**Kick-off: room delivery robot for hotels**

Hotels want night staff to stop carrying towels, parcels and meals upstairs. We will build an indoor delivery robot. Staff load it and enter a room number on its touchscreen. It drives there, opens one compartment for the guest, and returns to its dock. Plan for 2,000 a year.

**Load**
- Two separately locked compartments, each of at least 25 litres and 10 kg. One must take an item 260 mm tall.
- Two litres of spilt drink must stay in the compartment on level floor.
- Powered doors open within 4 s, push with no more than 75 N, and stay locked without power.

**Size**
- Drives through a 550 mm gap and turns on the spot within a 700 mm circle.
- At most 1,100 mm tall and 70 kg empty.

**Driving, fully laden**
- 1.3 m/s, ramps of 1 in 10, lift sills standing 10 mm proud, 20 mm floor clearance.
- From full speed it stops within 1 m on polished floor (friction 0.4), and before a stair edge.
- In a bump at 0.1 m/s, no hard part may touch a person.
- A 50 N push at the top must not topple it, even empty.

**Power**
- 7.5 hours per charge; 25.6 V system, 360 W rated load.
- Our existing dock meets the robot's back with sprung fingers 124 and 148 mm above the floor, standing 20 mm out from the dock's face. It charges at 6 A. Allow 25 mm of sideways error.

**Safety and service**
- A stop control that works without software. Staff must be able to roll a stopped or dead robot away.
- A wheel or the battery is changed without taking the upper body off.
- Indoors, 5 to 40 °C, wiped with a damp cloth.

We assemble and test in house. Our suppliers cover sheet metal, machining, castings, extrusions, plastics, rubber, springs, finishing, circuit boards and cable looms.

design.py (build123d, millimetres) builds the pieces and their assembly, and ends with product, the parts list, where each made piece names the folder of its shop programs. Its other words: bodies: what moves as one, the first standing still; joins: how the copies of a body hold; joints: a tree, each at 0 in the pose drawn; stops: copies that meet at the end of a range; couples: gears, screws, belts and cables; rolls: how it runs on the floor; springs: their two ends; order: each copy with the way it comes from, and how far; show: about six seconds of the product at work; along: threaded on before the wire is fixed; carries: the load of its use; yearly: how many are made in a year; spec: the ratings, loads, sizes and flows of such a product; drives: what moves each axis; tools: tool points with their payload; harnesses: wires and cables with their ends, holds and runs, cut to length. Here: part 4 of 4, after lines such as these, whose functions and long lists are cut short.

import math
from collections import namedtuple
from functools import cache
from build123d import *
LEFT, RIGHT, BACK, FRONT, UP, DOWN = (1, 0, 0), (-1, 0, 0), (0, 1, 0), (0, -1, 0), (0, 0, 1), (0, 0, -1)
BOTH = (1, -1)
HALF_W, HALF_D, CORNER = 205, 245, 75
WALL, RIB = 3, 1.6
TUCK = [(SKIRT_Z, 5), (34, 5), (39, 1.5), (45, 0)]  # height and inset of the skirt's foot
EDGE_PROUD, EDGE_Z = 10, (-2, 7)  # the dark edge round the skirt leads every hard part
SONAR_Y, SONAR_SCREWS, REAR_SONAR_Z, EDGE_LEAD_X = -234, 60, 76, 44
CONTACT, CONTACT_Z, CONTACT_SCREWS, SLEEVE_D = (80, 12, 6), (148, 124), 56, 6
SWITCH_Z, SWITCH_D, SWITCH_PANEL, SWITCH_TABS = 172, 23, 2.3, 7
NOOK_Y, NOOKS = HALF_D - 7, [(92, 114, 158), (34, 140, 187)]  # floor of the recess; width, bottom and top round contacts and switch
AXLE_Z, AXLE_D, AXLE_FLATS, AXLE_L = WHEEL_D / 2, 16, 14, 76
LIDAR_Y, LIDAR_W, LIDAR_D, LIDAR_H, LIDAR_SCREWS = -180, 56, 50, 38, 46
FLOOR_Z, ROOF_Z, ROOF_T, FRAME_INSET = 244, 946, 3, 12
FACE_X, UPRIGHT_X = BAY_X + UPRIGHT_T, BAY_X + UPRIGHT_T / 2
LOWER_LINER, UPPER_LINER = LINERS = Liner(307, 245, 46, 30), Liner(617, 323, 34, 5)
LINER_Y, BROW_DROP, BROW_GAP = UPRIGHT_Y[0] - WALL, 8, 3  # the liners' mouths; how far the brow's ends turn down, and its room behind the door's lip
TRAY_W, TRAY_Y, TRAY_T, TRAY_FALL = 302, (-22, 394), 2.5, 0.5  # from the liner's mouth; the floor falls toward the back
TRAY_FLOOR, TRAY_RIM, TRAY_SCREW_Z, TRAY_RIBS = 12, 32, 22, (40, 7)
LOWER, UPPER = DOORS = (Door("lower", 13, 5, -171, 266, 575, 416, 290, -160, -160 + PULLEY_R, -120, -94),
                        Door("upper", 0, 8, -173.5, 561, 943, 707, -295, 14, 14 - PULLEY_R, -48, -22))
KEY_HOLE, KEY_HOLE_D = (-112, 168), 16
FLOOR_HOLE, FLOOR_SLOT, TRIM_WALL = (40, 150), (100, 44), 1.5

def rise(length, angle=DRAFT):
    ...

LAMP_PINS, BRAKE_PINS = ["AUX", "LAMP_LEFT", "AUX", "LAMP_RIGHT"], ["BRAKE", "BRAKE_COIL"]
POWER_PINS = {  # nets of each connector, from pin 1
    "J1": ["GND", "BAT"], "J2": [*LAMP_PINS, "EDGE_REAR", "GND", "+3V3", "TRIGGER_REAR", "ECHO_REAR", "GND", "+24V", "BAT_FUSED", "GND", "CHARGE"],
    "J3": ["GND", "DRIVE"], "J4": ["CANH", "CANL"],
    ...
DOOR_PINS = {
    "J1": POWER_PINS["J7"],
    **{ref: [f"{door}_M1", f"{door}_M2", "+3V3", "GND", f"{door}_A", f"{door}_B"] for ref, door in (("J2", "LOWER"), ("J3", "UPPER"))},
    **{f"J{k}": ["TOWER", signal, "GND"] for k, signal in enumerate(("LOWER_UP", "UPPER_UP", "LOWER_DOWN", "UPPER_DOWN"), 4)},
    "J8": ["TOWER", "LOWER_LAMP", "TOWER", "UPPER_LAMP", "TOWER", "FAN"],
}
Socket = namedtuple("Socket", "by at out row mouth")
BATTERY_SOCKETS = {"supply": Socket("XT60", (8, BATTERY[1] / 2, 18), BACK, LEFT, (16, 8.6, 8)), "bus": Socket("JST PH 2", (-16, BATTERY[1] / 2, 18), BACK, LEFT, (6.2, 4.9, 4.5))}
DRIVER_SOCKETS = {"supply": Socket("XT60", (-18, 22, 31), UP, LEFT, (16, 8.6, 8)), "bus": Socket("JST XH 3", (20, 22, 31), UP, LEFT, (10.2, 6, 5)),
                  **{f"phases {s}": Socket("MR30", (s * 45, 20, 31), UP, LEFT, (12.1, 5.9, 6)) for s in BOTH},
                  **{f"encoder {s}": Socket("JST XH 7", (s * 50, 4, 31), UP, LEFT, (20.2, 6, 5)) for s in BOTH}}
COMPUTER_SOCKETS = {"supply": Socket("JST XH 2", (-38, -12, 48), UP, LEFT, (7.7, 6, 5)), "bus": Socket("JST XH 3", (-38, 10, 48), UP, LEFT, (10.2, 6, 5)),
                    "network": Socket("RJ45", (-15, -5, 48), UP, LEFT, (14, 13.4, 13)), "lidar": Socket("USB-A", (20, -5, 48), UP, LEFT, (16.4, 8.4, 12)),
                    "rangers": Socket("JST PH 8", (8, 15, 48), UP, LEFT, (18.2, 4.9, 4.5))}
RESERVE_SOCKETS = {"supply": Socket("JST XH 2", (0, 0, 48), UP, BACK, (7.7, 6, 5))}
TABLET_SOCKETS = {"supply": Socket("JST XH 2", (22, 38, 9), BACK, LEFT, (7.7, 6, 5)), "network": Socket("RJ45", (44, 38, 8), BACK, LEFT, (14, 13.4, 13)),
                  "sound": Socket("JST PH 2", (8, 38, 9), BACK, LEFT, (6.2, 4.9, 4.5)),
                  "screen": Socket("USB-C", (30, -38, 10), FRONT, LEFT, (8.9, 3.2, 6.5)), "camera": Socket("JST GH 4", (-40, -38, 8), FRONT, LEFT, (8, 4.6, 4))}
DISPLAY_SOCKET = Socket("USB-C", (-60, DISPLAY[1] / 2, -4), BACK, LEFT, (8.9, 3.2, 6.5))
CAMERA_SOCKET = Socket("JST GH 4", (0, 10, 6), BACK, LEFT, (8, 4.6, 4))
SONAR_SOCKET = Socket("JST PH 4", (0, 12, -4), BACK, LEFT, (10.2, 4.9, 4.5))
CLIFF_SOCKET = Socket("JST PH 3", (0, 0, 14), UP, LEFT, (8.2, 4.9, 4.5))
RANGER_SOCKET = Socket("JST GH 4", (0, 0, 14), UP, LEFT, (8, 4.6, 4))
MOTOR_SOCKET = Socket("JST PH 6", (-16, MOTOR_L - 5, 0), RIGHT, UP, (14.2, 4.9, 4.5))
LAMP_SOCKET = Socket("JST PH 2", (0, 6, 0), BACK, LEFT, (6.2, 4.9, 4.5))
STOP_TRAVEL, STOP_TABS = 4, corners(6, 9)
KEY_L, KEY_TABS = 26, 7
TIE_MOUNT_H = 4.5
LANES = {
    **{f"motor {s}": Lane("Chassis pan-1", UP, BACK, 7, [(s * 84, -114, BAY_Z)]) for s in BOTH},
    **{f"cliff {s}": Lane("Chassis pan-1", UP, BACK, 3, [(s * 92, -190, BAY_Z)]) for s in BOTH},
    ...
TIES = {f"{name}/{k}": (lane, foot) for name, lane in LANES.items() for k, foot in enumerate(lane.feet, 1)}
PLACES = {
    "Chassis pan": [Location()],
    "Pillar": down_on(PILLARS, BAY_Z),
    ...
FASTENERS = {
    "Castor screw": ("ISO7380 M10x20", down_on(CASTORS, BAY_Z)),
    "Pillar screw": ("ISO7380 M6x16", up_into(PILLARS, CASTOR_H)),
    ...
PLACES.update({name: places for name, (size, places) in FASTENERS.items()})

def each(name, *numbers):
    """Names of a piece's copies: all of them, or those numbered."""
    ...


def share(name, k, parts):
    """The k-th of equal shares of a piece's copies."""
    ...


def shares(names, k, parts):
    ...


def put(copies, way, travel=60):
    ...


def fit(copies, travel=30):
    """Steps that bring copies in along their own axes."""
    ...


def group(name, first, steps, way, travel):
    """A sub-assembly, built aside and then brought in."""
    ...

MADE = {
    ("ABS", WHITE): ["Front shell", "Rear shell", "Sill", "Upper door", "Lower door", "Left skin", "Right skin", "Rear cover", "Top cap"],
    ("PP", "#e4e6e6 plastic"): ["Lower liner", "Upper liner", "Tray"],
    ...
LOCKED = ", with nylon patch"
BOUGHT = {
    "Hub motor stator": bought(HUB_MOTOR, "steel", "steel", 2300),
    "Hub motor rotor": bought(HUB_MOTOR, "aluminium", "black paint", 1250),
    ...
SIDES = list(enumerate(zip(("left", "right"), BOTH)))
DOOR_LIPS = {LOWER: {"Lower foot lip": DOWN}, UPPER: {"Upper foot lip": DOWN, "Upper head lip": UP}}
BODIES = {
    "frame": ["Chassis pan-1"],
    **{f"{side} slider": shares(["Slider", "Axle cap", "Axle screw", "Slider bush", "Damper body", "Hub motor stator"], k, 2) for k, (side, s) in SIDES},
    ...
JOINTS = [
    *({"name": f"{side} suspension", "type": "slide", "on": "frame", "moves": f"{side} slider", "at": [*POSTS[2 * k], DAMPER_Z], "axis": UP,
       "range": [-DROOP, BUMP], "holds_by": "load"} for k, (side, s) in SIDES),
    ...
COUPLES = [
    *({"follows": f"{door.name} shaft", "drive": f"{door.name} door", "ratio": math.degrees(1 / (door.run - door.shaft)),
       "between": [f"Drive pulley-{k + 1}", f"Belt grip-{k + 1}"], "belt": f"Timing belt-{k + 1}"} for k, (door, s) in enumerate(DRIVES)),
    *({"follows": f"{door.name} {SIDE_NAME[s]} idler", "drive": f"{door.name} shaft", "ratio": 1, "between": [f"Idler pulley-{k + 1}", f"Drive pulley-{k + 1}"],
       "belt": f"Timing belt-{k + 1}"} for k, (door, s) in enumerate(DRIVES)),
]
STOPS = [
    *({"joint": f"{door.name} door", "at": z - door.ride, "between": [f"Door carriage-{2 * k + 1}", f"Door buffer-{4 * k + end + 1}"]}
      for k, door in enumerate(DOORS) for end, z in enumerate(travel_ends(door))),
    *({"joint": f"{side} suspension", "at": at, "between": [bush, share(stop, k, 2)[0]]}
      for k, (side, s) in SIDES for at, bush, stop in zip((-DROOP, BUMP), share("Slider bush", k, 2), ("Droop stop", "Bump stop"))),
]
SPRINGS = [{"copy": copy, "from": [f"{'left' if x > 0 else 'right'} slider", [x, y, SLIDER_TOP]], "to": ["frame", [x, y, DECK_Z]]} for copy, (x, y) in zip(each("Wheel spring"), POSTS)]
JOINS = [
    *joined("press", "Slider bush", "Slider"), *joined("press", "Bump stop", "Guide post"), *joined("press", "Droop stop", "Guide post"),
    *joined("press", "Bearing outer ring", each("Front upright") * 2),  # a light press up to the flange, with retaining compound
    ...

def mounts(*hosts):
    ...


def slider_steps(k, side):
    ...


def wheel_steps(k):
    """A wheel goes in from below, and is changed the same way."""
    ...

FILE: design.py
def ranger_steps(k, side):
    return group(f"{side} ranger unit", share("Ranger bracket", k, 2), [*fit(share("Floor ranger", k, 2)), *fit(share("Ranger screw", k, 2))], UP, 40)


def shelf_steps(k):
    return [*(put([copy], (-s, 0, 0), 30) for copy, s in zip(share("Shelf bearer", k, 2), BOTH)), *fit(shares(["Front bearer screw", "Rear bearer screw"], k, 2), 40),
            put(share("Shelf", k, 2), FRONT, 460), *fit(share("Shelf screw", k, 2))]


def board_steps(k, name):
    return [*fit(share("Standoff", k, 2)), put(name, UP, 100), *fit(share("Board screw", k, 2))]


def shell_steps(k, inward):
    return [put(share("Corner lens", k, 2), inward, 300), put(share("Lamp board", k, 2), inward, 300), *fit(share("Lamp screw", k, 2)),
            put(share("Ultrasonic sensor", k, 2), inward, 300), *fit(share("Ultrasonic screw", k, 2))]


def door_steps(k, door):
    return [*(put([copy], (s, 0, 0), 30) for copy, s in zip(share("Belt grip", k, 2), BOTH)),
            *group(f"{door.name} door unit", each(f"{door.name.title()} door"), [
                *(put(lip, way, 20) for lip, way in DOOR_LIPS[door].items()),
                *fit(share("Door insert", k, 2)), put(f"{door.name.title()} carrier", BACK, 100), *fit(share("Door screw", k, 2))], FRONT, 300),
            *fit(shares(["Carriage screw", "Grip screw"], k, 2))]


def from_the_sides(names, travel):
    return [put([copy for name in names for copy in each(name)[k::2]], (s, 0, 0), travel) for k, s in enumerate(BOTH)]


ORDER = [
    {"put": ["Chassis pan-1"]},
    put("Pillar", UP), *fit("Pillar screw"), put(each("Castor plate") + each("Castor fork") + each("Castor wheel"), DOWN, 100), *fit("Castor screw", 60),
    put(["Wheel driver-1", "Navigation computer-1", "Reserve battery-1", *each("Cliff sensor")], UP, 110), *fit("Bay screw"),
    *board_steps(0, "Power board"), *mounts("Chassis pan-1"),
    *(step for k, (side, s) in SIDES for step in slider_steps(k, side)), *fit(share("Post screw", 0, 2)),
    *group("deck unit", each("Deck"), [
        *(step for k in range(2) for step in group(f"rear bracket {k + 1}", share("Rear bracket", k, 2), fit(share("Bracket nut", k, 2)), DOWN, 60)),
        put("Lidar bracket", DOWN), *fit("Deck screw"), put("Shell strip", UP, 180), *fit("Strip screw"),
        put("Lidar", UP), *fit("Lidar screw"), put("Battery pad", DOWN, 180), *mounts("Deck-1", "Lidar bracket-1")], UP, 180),
    *fit(share("Post screw", 1, 2) + each("Damper nut")), *wheel_steps(0), *wheel_steps(1),
    put("Battery", DOWN, 200), put("Battery bar", DOWN), *fit("Bar screw"), put("Battery hatch", DOWN), *fit("Hatch screw"),
    put("Tower spacer", UP),
    *group("tower frame", each("Tower floor"), [
        *mounts("Tower floor-1"), *(step for k, (side, s) in SIDES for step in ranger_steps(k, side)), *fit("Ranger foot screw"),
        put(each("Front upright") + each("Rear upright"), UP), *fit("Floor screw"), *fit(each("Floor grommet") + each("Lead grommet") + each("Upright grommet")),
        *(put(each("Bearing outer ring")[k::2] + each("Bearing inner ring")[k::2], (-s, 0, 0), 20) for k, s in enumerate(BOTH)),
        *from_the_sides(["Door rail", "Door carriage"], 40), *fit("Rail screw"), *fit(each("Door buffer") + each("End sensor") + each("Skin grommet")), *fit("Sensor screw"),
        *(step for k, door in enumerate(DOORS) for step in group(f"{door.name} motor unit", shares(["Door gearmotor", "Door motor shaft"], k, 2), [
            put(share("Motor bracket", k, 2), LEFT), *fit(share("Motor screw", k, 2))], UP, 60)),
        *from_the_sides(["Coupling"], 30), *from_the_sides(["Half shaft"], 170), *fit("Drive pulley"), *fit("Set screw", 10), *fit("Motor foot screw", 12),
        *board_steps(1, "Door board"), *mounts("Front upright-1", "Front upright-2")], UP, 60),
    *fit("Tower bolt", 70), *shelf_steps(0), *shelf_steps(1),
    *fit("Idler pulley"), *fit("Idler eccentric"), *fit("Idler screw"),
    {"put": each("Timing belt"), "in_place": "threaded"},  # each endless belt goes on with its idler and is tensioned by the eccentric
    *from_the_sides(["Belt guard"], 40), *fit("Guard screw"),
    *group("panel unit", each("Rear panel"), fit(each("Panel nut") + each("Loudspeaker nut")), BACK, 60), *fit("Panel screw"),
    put(["Fan-1", "Loudspeaker-1"], BACK), *fit(each("Fan screw") + each("Loudspeaker screw")), *mounts("Rear panel-1"),
    put("Roof plate", UP), *fit("Roof screw"), put(["Screen computer-1", "Camera-1"], UP), *fit("Top bay screw"), *mounts("Roof plate-1"),
    put("Sill", FRONT, 80), *fit("Sill screw"),
    *(step for k, name in enumerate(("Lower liner", "Upper liner")) for step in group(f"{name.lower()} unit", each(name), [put(share("Compartment lamp", k, 2), FRONT, 420)], FRONT, 470)),
    *fit("Liner screw"), put("Tray", FRONT, 470), *fit("Tray screw"), *(step for k, door in enumerate(DOORS) for step in door_steps(k, door)),
    *group("cap unit", each("Top cap"), [*fit(each("Screen insert") + each("Cap insert")), put("Camera window", UP), put("Screen gasket", DOWN),
                                        put("Touchscreen", DOWN), put("Screen bracket", DOWN), *fit("Screen screw")], UP, 80),
    *({"put": share("Top screw", k, 2), "path": [(0, 0, -35), (s * 50, 0, 0)]} for k, s in enumerate(BOTH)),
    *group("front unit", each("Front shell"), [
        *shell_steps(0, BACK), put(["Emergency stop body-1", "Emergency stop button-1"], FRONT, 70), put("Emergency stop nut", BACK),
        *mounts("Front shell-1"), put("Front skirt edge", DOWN, 20)], FRONT, 280),
    *group("rear unit", each("Rear shell"), [
        *shell_steps(1, FRONT), put(each("Main switch") + each("Charging contact"), BACK), *fit("Contact sleeve"), *fit("Contact screw"),
        *mounts("Rear shell-1"), put("Rear skirt edge", DOWN, 20)], BACK, 230),
    *fit(each("Side screw") + each("Shell screw")),
    *group("left skin unit", each("Left skin"), [put(each("Stiffener tape", 1), RIGHT), put(each("Skin stiffener", 1), RIGHT)], LEFT, 60),
    *group("right skin unit", each("Right skin"), [
        put(each("Stiffener tape", 2), LEFT), put(each("Skin stiffener", 2), LEFT), put("Key switch", RIGHT), put("Key switch nut", LEFT)], RIGHT, 60),
    *fit("Skin screw"), put("Rear cover", BACK), *fit("Cover screw", 50),
]


# Wiring

def on_board(name, ref, number=1, **more):
    return {"board": f"{name} board-{number}", "ref": ref, **more}


def on_unit(name, socket, number=1, **more):
    """An end at a socket, lead or terminal that is given in its piece's coordinates."""
    place = PLACES[name][number - 1]
    at, out, row = (place * Pos(socket.at)).position, *((place * Pos(way)).position - place.position for way in (socket.out, socket.row))
    return {"on": f"{name}-{number}", "by": socket.by, "at": tuple(at), "out": tuple(out), "row": tuple(row), **more}


def terminal(by, at, out, row):
    return Socket(by, at, out, row, None)


def strands(nets, start, end, size, colours, amps, first=1):
    """Wires from consecutive pins of start, beginning at first, to the pins of end."""
    return [[net, f"{start}.{first + k}", f"{end}.{k + 1}", f"{size} {colour}", amps] for k, (net, colour) in enumerate(zip(nets[first - 1:], colours.split()))]


def tied(name):
    """A stretch of a run that is pulled straight along a row of ties."""
    feet = LANES[name].feet
    return [f"{name}/1", *(stop for k in range(1, len(feet)) for stop in (round(math.dist(feet[k - 1], feet[k]) + 0.2, 1), f"{name}/{k + 1}"))]


def covered(cover, *via):
    return {"via": list(via), "cover": cover}


def harness(name, after, ends, runs, wires=(), cables=(), later={}):
    """later: the steps after which single ties are closed."""
    names = [stop for run in runs for stop in (run["via"] if isinstance(run, dict) else run) if isinstance(stop, str)]
    holds = {key: {"tie": f"Tie mount-{k}", "at": tuple(Vector(foot) + Vector(lane.out) * (TIE_MOUNT_H + lane.d / 2)), "along": lane.along}
             for k, (key, (lane, foot)) in enumerate(TIES.items(), 1) if key in names}
    for key, step in later.items():
        holds[key]["after"] = step
    return {"name": name, "after": after, "ends": ends, "holds": holds, "runs": runs, "wires": list(wires), "cables": list(cables)}


def edge_lead(name, s):
    return on_unit(name, terminal("lead", (EDGE_LEAD_X, s * (HALF_D - TUCK[0][1] - WALL - TRIM_WALL), EDGE_Z[1]), UP, LEFT), pitch=1.5)


def shell_wires(ref):
    """Either shell's plug begins with its two lamps and its safety edge."""
    return [*(wire for k, side in enumerate(("left", "right")) for wire in (
        ["AUX", f"board.{2 * k + 1}", f"{side} lamp.1", "AWG24 red", 0.03], [f"LAMP_{side.upper()}>LAMP", f"board.{2 * k + 2}", f"{side} lamp.2", "AWG24 white", 0.03])),
        *strands(POWER_PINS[ref], "board", "edge", "AWG24", "brown black", 0.01, 5)]


def cliff_ends(first):
    return {f"{side} cliff": on_unit("Cliff sensor", CLIFF_SOCKET, first + k, keyed=OWN_SIDE) for k, (side, s) in SIDES}


def cliff_wires(ref):
    return [wire for k, (side, s) in SIDES for wire in strands(POWER_PINS[ref], "cliffs", f"{side} cliff", "AWG26", "red yellow black", 0.03, 3 * k + 1)]


def brake_plug(s, way, **more):
    """One half of the inline pair between a wheel's lead and the front loom."""
    return {"by": "JST SM 2", "at": (s * 36, -118, 122), "out": (way * s, 0, 0), "row": BACK, "keyed": OWN_SIDE, **more}


def brake_wires(start, first, end):
    return [[net, f"{start}.{first + k}", f"{end}.{k + 1}", f"AWG24 flex {colour}", 0.6] for k, (net, colour) in enumerate(zip(BRAKE_PINS, ("violet", "grey")))]


def sensor_cable(end, ref):
    return {"kind": "3x0.14 cable", "d": 3, "from": end, "to": ref,
            "cores": [[net, str(k), str(k), colour, 0.02] for k, (net, colour) in enumerate(zip(DOOR_PINS[ref], ("brown", "black", "blue")), 1)]}


LABELLED, OWN_SIDE = "a label names its socket", "each lead reaches only its own side"
RANGER_PINS = [f"{side} ranger {net}" for k, (side, s) in SIDES for net in ("5V", "RX", "TX", "0V")]
SENSOR_LEAD = terminal("lead", (-15, 0, 6), RIGHT, BACK)
HARNESSES = [
    harness("Battery lead", "Bar screw-1", {"battery": on_unit("Battery", BATTERY_SOCKETS["supply"]), "board": on_board("Power", "J1")},
            [covered("sleeve", "battery", 170, (6, 118, 72), (2, 104, 100), (-2, 104, 140), (-6, 118, 162), "board")],  # sleeved against the pan's cut edge
            strands(POWER_PINS["J1"], "board", "battery", "AWG12 silicone", "black red", 15)),
    harness("Battery data lead", "Bar screw-1", {"battery": on_unit("Battery", BATTERY_SOCKETS["bus"]), "board": on_board("Power", "J4")},
            [covered("twisted", "battery", 140, (-16, 108, 70), (-18, 104, 125), (-21, 111, 142), "board")], strands(POWER_PINS["J4"], "board", "battery", "AWG24", "white blue", 0.05)),
    harness("Computer lead", "Power board-1",
            {"board": on_board("Power", "J5"), **{key: on_unit("Navigation computer", COMPUTER_SOCKETS[key]) for key in ("supply", "bus")}},
            [["board", 120, (-20, 172, 158), (15, 150, 174), "supply"], covered("twisted", "board", 105, (-20, 180, 155), (14, 170, 172), "bus")],
            strands(POWER_PINS["J5"], "board", "supply", "AWG22", "yellow black", 1.5) + strands(POWER_PINS["J5"], "board", "bus", "AWG24", "white blue black", 0.05, 3)),
    *(harness(f"{side.title()} wheel lead", "Axle screw-8",
              {"motor": on_unit("Hub motor stator", terminal("lead", (0, 0, 6 - AXLE_L), DOWN, BACK), k + 1, pitch=0.5), "brake": brake_plug(s, 1, mates=f"Front loom.{side} brake"),
               **{key: on_unit("Wheel driver", DRIVER_SOCKETS[f"{key} {s}"], keyed=OWN_SIDE) for key in ("phases", "encoder")}},
              [covered("sleeve", "motor", 150, (s * 73, -22, 88), (s * 78, -62, 114), f"motor {s}/1"),
               [f"motor {s}/1", 120, (s * 86, -142, 130), (s * 64, -152, 166), "phases"], [f"motor {s}/1", 60, (s * 76, -130, 120), "brake"],
               [f"motor {s}/1", 120, (s * 88, -158, 120), (s * 68, -170, 152), "encoder"]],
              [*strands([f"{side} {phase}" for phase in "UVW"], "motor", "phases", "AWG18 silicone", "yellow green blue", 6.5),
               *([f"{side} {net}", f"motor.{n + 3}", f"encoder.{n}", f"AWG28 flex {colour}", 0.1] for n, (net, colour) in enumerate(zip(
                   ("5V", "0V", "A", "B", "Hall U", "Hall V", "Hall W"), ("red", "black", "white", "grey", "yellow", "green", "blue")), 1)),
               *brake_wires("motor", 11, "brake")])
      for k, (side, s) in SIDES),
    harness("Drive supply", "@deck unit", {"board": on_board("Power", "J3", keyed="the other gender than the battery lead"), "driver": on_unit("Wheel driver", DRIVER_SOCKETS["supply"])},
            [["board", 110, (-60, 114, 180), *tied("power"), 115, (-50, -140, 184), "driver"]], strands(POWER_PINS["J3"], "board", "driver", "AWG12 silicone", "black red", 12)),
    harness("Front loom", "@deck unit",
            {"bus": on_board("Power", "J8"), "cliffs": on_board("Power", "J10", keyed=LABELLED), "driver": on_unit("Wheel driver", DRIVER_SOCKETS["bus"]),
             **{f"{side} brake": brake_plug(s, -1, mates=f"{side.title()} wheel lead.brake") for k, (side, s) in SIDES}, **cliff_ends(1)},
            [["cliffs", 120, (-104, 126, 180), "front/1"], covered("twisted", "bus", 115, (-92, 126, 178), "front/1"),
             covered("braid", *tied("front"), 100, (-68, -130, 194), "nose/1"), covered("twisted", "nose/1", 85, (15, -142, 180), "driver"),
             ["nose/1", 105, (8, -122, 175), (2, -112, 140), "left brake"], ["nose/1", 100, (6, -126, 172), (-4, -122, 140), "right brake"],
             ["nose/1", 95, "brim/1", 135, (104, -142, 160), "cliff 1/1"], ["front/3", 145, (-102, -135, 165), "cliff -1/1"],
             *([f"cliff {s}/1", 80, (s * 88, -214, 120), (s * 72, -221, 136), f"{side} cliff"] for k, (side, s) in SIDES)],
            [*strands(POWER_PINS["J8"], "bus", "driver", "AWG24", "white blue black", 0.05), *brake_wires("bus", 4, "left brake"), *brake_wires("bus", 6, "right brake"),
             *cliff_wires("J10")]),
    harness("Rear cliff loom", "@deck unit", {"cliffs": on_board("Power", "J11", keyed=LABELLED), **cliff_ends(3)},
            [["cliffs", 100, (-100, 208, 180), *tied("rear"), 110, (55, 212, 175), "left cliff"], ["cliffs", 85, (-84, 212, 146), "right cliff"]], cliff_wires("J11")),
    harness("Reserve lead", "Power board-1", {"board": on_board("Power", "J12", keyed=LABELLED), "pack": on_unit("Reserve battery", RESERVE_SOCKETS["supply"])},
            [["board", 90, (-136, 155, 160), (-150, 150, 174), "pack"]], strands(POWER_PINS["J12"], "board", "pack", "AWG22", "red black", 1.2)),
    # Each shell is wired on the bench and has one plug. The front one is plugged through the open back; the rear one has a loop that lets the shell stand 140 off.
    harness("Front shell loom", "Front skirt edge-1",
            {"board": on_board("Power", "J9", after="@front unit"), "sonar": on_unit("Ultrasonic sensor", SONAR_SOCKET), "edge": edge_lead("Front skirt edge", -1),
             **{key: on_unit("Emergency stop body", terminal("solder", (0, tab[1], -34), DOWN, LEFT), pitch=6) for key, tab in zip(("stop", "release"), STOP_TABS)},
             **{f"{side} lamp": on_board("Lamp", "J1", k + 1) for k, (side, s) in SIDES}},
            [covered("braid", *tied("brow"), 135, (-175, -214, 190), *tied("flank"), 105, "tail/1", 140, (-135, 108, 178), "board"),
             ["brow/1", 95, (-20, -205, 188), "sonar"], ["brow/1", 118, (-22, -176, 176), "stop"], ["brow/1", 118, (-24, -178, 162), "release"],
             ["brow/1", 130, (-55, -212, 176), (-98, -194, 156), "right lamp"], ["brow/1", 100, (-50, -232, 170), (-54, -234, 132), *tied("chin")],
             ["chin/2", 140, (80, -232, 122), (100, -194, 150), "left lamp"], ["chin/2", 50, "front edge/1", 45, "edge"]],
            [*shell_wires("J9"), *strands(POWER_PINS["J9"], "board", "stop", "AWG24", "red orange", 0.05, 7),
             *strands(POWER_PINS["J9"], "board", "sonar", "AWG26", "red yellow green black", 0.02, 9), *strands(POWER_PINS["J9"], "board", "release", "AWG24", "red violet", 1.2, 13)],
            later={"tail/1": "@front unit"}),
    harness("Rear shell loom", "Rear skirt edge-1",
            {"board": on_board("Power", "J2", after="@rear unit"), "left lamp": on_board("Lamp", "J1", 4), "right lamp": on_board("Lamp", "J1", 3),
             "switch": on_unit("Main switch", terminal("spade 6.3", (0, 0, -25), DOWN, LEFT), pitch=SWITCH_TABS), "edge": edge_lead("Rear skirt edge", 1),
             "sonar": on_unit("Ultrasonic sensor", SONAR_SOCKET, 2),
             **{key: {"on": f"Contact screw-{number}", "by": "ring M4", "at": (CONTACT_SCREWS / 2, NOOK_Y - WALL, z), "out": LEFT, "row": FRONT}
                for key, number, z in zip(("plus", "minus"), (1, 3), CONTACT_Z)}},
            [covered("braid", "back/1", 245, (108, 215, 124), (80, 195, 135), (20, 200, 152), (-26, 204, 163), "board"),
             ["back/1", 52, "plus"], ["back/1", 43, "minus"], ["back/1", 135, (42, 214, 140), (22, 182, 168), "switch"], ["back/1", 70, "rear edge/1", 45, "edge"],
             ["rear edge/1", 90, (36, 222, 56), (12, 202, 68), "sonar"],
             ["back/1", 130, (130, 218, 124), (132, 194, 140), "left lamp"], ["back/1", 55, *tied("rump"), 125, (-90, 228, 122), (-104, 193, 150), "right lamp"]],
            [*shell_wires("J2"), *strands(POWER_PINS["J2"], "board", "sonar", "AWG24", "red yellow green black", 0.02, 7),
             *strands(POWER_PINS["J2"], "board", "switch", "AWG18 silicone", "orange red", 3.5, 11),
             ["GND", "board.13", "minus.1", "AWG16 silicone black", 6], ["CHARGE", "board.14", "plus.1", "AWG16 silicone red", 6]]),
    harness("Lidar lead", "@deck unit",
            {"lidar": on_unit("Lidar", terminal("lead", (0, LIDAR_W / 2, 10), BACK, LEFT)), "computer": on_unit("Navigation computer", COMPUTER_SOCKETS["lidar"])},
            [["lidar", 64, *tied("lidar"), 120, (86, 138, 205), "computer"]], cables=[{"kind": "USB cable", "d": 3.5, "from": "lidar", "to": "computer", "amps": 0.4}]),
    harness("Tower feed", "Tower bolt-1", {"base": on_board("Power", "J7"), "tower": on_board("Door", "J1")},
            [covered("sleeve", "base", 255, (-30, 160, 200), (10, 150, 245), (-5, 145, 282), (-38, 139, 289), "tower")],
            [[net, f"base.{k}", f"tower.{k}", wire, amps] for k, (net, wire, amps) in enumerate(zip(
                POWER_PINS["J7"], ("AWG22 orange", "AWG22 black", "AWG24 red", "AWG24 black", "AWG24 white", "AWG24 blue"), (1.4, 1.4, 0.4, 0.4, 0.05, 0.05)), 1)]),
    *(harness(f"{door.name.title()} motor lead", "Tower bolt-1", {"board": on_board("Door", ref), "motor": on_unit("Door gearmotor", MOTOR_SOCKET, number)}, [run],
              [[net, f"board.{k}", f"motor.{k}", f"AWG{24 if k < 3 else 26} {colour}", 0.7 if k < 3 else 0.02]
               for k, (net, colour) in enumerate(zip(DOOR_PINS[ref], ("red", "white", "blue", "black", "yellow", "green")), 1)])
      for door, number, ref, run in ((LOWER, 1, "J2", ["motor", 105, (-50, -45, 272), "shaft/1", 80, (-55, 58, 281), "board"]),
                                     (UPPER, 2, "J3", ["motor", 55, (-48, 111, 282), "board"]))),
    harness("Left sensor leads", "Tower bolt-1",
            {"lower": on_unit("End sensor", SENSOR_LEAD, 1), "upper": on_unit("End sensor", SENSOR_LEAD, 3), **{ref: on_board("Door", ref, keyed=LABELLED) for ref in ("J4", "J5")}},
            [["cross/1", 135, (UPRIGHT_X, -88, 269), *tied("lower 1"), 66, "lower"],
             ["cross/1", 120, (UPRIGHT_X, -27, 269), *tied("upper 1"), 66, "upper"],
             [*tied("cross"), 100, (-68, -28, 257), "shaft/2"], ["shaft/2", 80, (-76, 58, 284), "J4"], ["shaft/2", 80, (-86, 58, 284), "J5"]],
            cables=[sensor_cable("lower", "J4"), sensor_cable("upper", "J5")]),
    harness("Right sensor leads", "Tower bolt-1",
            {"lower": on_unit("End sensor", SENSOR_LEAD, 2), "upper": on_unit("End sensor", SENSOR_LEAD, 4), **{ref: on_board("Door", ref, keyed=LABELLED) for ref in ("J6", "J7")}},
            [["lower", 52, "lower -1/1", 160, (-UPRIGHT_X, -88, 269), "shaft/3"], ["upper", 48, "upper -1/1", 120, (-UPRIGHT_X, -27, 269), "shaft/3"],
             ["shaft/3", 85, (-113, 58, 284), "J6"], ["shaft/3", 85, (-123, 58, 284), "J7"]],
            cables=[sensor_cable("lower", "J6"), sensor_cable("upper", "J7")]),
    harness("Ranger leads", "Tower bolt-1",
            {"computer": on_unit("Navigation computer", COMPUTER_SOCKETS["rangers"]), **{side: on_unit("Floor ranger", RANGER_SOCKET, k + 1, keyed=OWN_SIDE) for k, (side, s) in SIDES}},
            [["left", 105, (62, -45, 268), "rangers/1"], ["right", 55, *tied("right ranger"), 90, (60, -45, 266), *tied("rangers"), 148, (70, 150, 246), "computer"]],
            [wire for k, (side, s) in SIDES for wire in strands(RANGER_PINS, "computer", side, "AWG26", "red white green black", 0.07, 4 * k + 1)]),
    harness("Key switch lead", "Tower bolt-1",
            {"board": on_board("Power", "J13", keyed=LABELLED), "key": on_unit("Key switch", terminal("spade 2.8", (0, 0, -KEY_L - 7), DOWN, LEFT), pitch=KEY_TABS)},
            [["board", 210, (-116, 170, 190), (*KEY_HOLE, FLOOR_Z), (-135, 164, 268), "key/1", 130, (-150, 98, 284), (-140, 72, 278), "key"]],
            strands(POWER_PINS["J13"], "board", "key", "AWG24", "red violet", 1.2)),
    harness("Head loom", "Sill-1",
            {"board": on_board("Power", "J6", keyed=LABELLED), "base": on_unit("Navigation computer", COMPUTER_SOCKETS["network"]),
             "speaker": on_unit("Loudspeaker", terminal("lead", (-26, 0, 2), RIGHT, BACK)),
             **{key: on_unit("Screen computer", TABLET_SOCKETS[key]) for key in ("supply", "network", "sound")}},
            [["board", 130, (-38, 171, 215), "hatch/1", 85, (22, 158, 245), "foot/1"], ["base", 112, (45, 148, 230), "foot/1"],
             ["foot/1", 105, (FLOOR_HOLE[0], 213, 275), *tied("head")], ["speaker", 62, (48, 217, 584), "head/3"],
             ["head/5", 95, (43, 210, 950), "network"], ["head/5", 115, (26, 205, 955), "supply"], ["head/5", 120, (14, 205, 955), "sound"]],
            strands(POWER_PINS["J6"], "board", "supply", "AWG22", "yellow black", 1.2) + strands(["SOUND+", "SOUND-"], "sound", "speaker", "AWG24", "red black", 0.7),
            [{"kind": "Cat6", "d": 4, "from": "base", "to": "network", "amps": 0.1}]),
    harness("Lamp and fan loom", "Liner screw-1",
            {"board": on_board("Door", "J8"), "lower": on_unit("Compartment lamp", LAMP_SOCKET, 1), "upper": on_unit("Compartment lamp", LAMP_SOCKET, 2),
             "fan": on_unit("Fan", terminal("lead", (30, 15, 7), LEFT, BACK))},
            [["board", 135, (-70, 160, 286), (-40, 208, 285), *tied("light"), 85, (-12, 228, 905), "upper"],
             ["light/2", 98, (-12, 228, 519), "lower"], ["light/2", 120, (-46, 218, 545), "fan"]],
            [wire for k, end in enumerate(("lower", "upper", "fan")) for wire in strands(DOOR_PINS["J8"], "board", end, "AWG24", "red black", 0.1, 2 * k + 1)]),
    harness("Camera lead", "Sill-1", {"camera": on_unit("Camera", CAMERA_SOCKET), "computer": on_unit("Screen computer", TABLET_SOCKETS["camera"])},
            [["camera", 72, *tied("camera"), 72, "computer"]], cables=[{"kind": "USB cable", "d": 3, "from": "camera", "to": "computer", "amps": 0.2}]),
    harness("Screen lead", "Sill-1", {"screen": on_unit("Touchscreen", DISPLAY_SOCKET), "computer": on_unit("Screen computer", TABLET_SOCKETS["screen"])},
            [["computer", 140, (12, 42, 960), (-42, 72, 971), "screen"]], cables=[{"kind": "USB cable", "d": 3, "from": "computer", "to": "screen", "amps": 0.6}]),
]

product = {
    "name": "Hotel room delivery robot",
    "yearly": 2000,
    "pieces": {
        **{name: {"folder": name.lower().replace(" ", "_"), "material": material, "finish": finish} for (material, finish), names in MADE.items() for name in names},
        **BOUGHT,
        **{name: {"bought": size + LOCKED * size.startswith("ISO")} for name, (size, places) in FASTENERS.items()},
        "Side screw": {"bought": FASTENERS["Side screw"][0] + LOCKED, "finish": "blackened steel"},
    },
    "bodies": BODIES,
    "joins": JOINS,
    "joints": JOINTS,
    "stops": STOPS,
    "springs": SPRINGS,
    "couples": COUPLES,
    "drives": [
        *({"joint": f"{side} wheel", "by": shares(["Hub motor stator", "Hub motor rotor"], k, 2), "rated": 5, "peak": 10, "speed": 1230, "brake": True} for k, (side, s) in SIDES),
        *({"joint": f"{door.name} door", "by": shares(["Door gearmotor", "Door motor shaft"], k, 2), "rated": 50, "peak": 50, "speed": 110} for k, door in enumerate(DOORS)),
    ],
    "rolls": {"along": FRONT, "wheels": [*([f"{side} wheel", f"Tyre-{k + 1}"] for k, (side, s) in SIDES), *([f"castor wheel {k}", f"Castor wheel-{k}"] for k in range(1, 5))]},
    "tools": [{"on": tray, "at": [0, 0, liner.floor + TRAY_FLOOR + rise(LINER_Y, TRAY_FALL)], "payload_kg": 10} for tray, liner in zip(each("Tray"), LINERS)],
    "carries": [{"on": [tray], "newtons": 100} for tray in each("Tray")],
    # Supply rails
    #   BAT          battery, 25.6 V, 15 A, 29 A peak (Battery lead); its BMS reports the charge over CAN (Battery data lead).
    #                The dock charges it at 6 A through F3 10 A and an ideal diode, so the contacts are never live from inside.
    #   DRIVE        25.6 V, 13 A, 26 A peak: fuse F1 25 A and 30 A relay K1, precharged and sensed (Drive supply)
    #   DOORS        from DRIVE, fuse F7 2 A: the door motors' bridges (Tower feed)
    #   +24V         fuse F2 5 A and the main switch (Rear shell loom); it feeds the next three
    #   COMPUTERS    fuse F4 3 A: a 2 A converter each for +12V_NAV and +12V_SCREEN (Computer lead, Head loom)
    #   AUX          fuse F5 2 A: stop circuit, brakes, corner lamps, +3V3
    #   TOWER        fuse F6 1 A: the door board's +3V3, end sensors, lamps and fan (Tower feed)
    #   KEY          fuse F9 2 A, from the battery or, if that is flat or out, the 21.6 V reserve pack, which AUX keeps charged (Reserve lead)
    # Stop button, in two channels with no software in either (Front shell loom)
    #   STOP         one contact feeds K1's coil: open, it takes the supply from wheels and doors at once
    #   RELEASE      the other feeds the wheels' brakes, 1.2 A to lift and half of it to hold: open, or with no power, their springs apply them
    # Key switch (Key switch lead)
    #   PUSH         from KEY: it lifts both brakes and holds K1 open, so that staff can roll a stopped or dead robot away
    # Loads, with their driver or input and their cable
    #   hub motors, their encoders and Hall sensors   wheel driver (wheel leads); its CAN on power board J8 (Front loom)
    #   brakes                                        power board J8 (Front loom, wheel leads)
    #   door motors and their encoders                door board U4 and U5, limited to 0.7 A, which is 50 N (motor leads); the worms hold the doors
    #   end sensors                                   door board J4 to J7 (sensor leads)
    #   compartment lamps, fan                        door board J8 (Lamp and fan loom)
    #   cliff sensors                                 power board J10 and J11 (Front loom, Rear cliff loom)
    #   safety edges, corner lamps, ultrasonic pairs  power board J9 and J2 (shell looms)
    #   lidar, floor rangers                          navigation computer (Lidar lead, Ranger leads)
    #   touchscreen, camera, loudspeaker              screen computer (Screen lead, Camera lead, Head loom)
    "harnesses": HARNESSES,
    "order": ORDER,
    "show": [
        {"light": True, "seconds": 0.2},
        {"move": {"roll": 400}, "seconds": 1.4},
        {"move": {"upper door": UPPER.travel}, "seconds": 1.4},
        {"move": {"upper door": 0}, "seconds": 1},
        {"move": {"lower door": LOWER.travel}, "seconds": 1.3},
        {"move": {"lower door": 0}, "seconds": 1},
        {"move": {"roll": 800}, "seconds": 1.2},
    ],
    "spec": {"size": [434, 510, 986], "grams": 63000, "volts": 25.6, "watts": 360, "run_hours": 7.5},
}
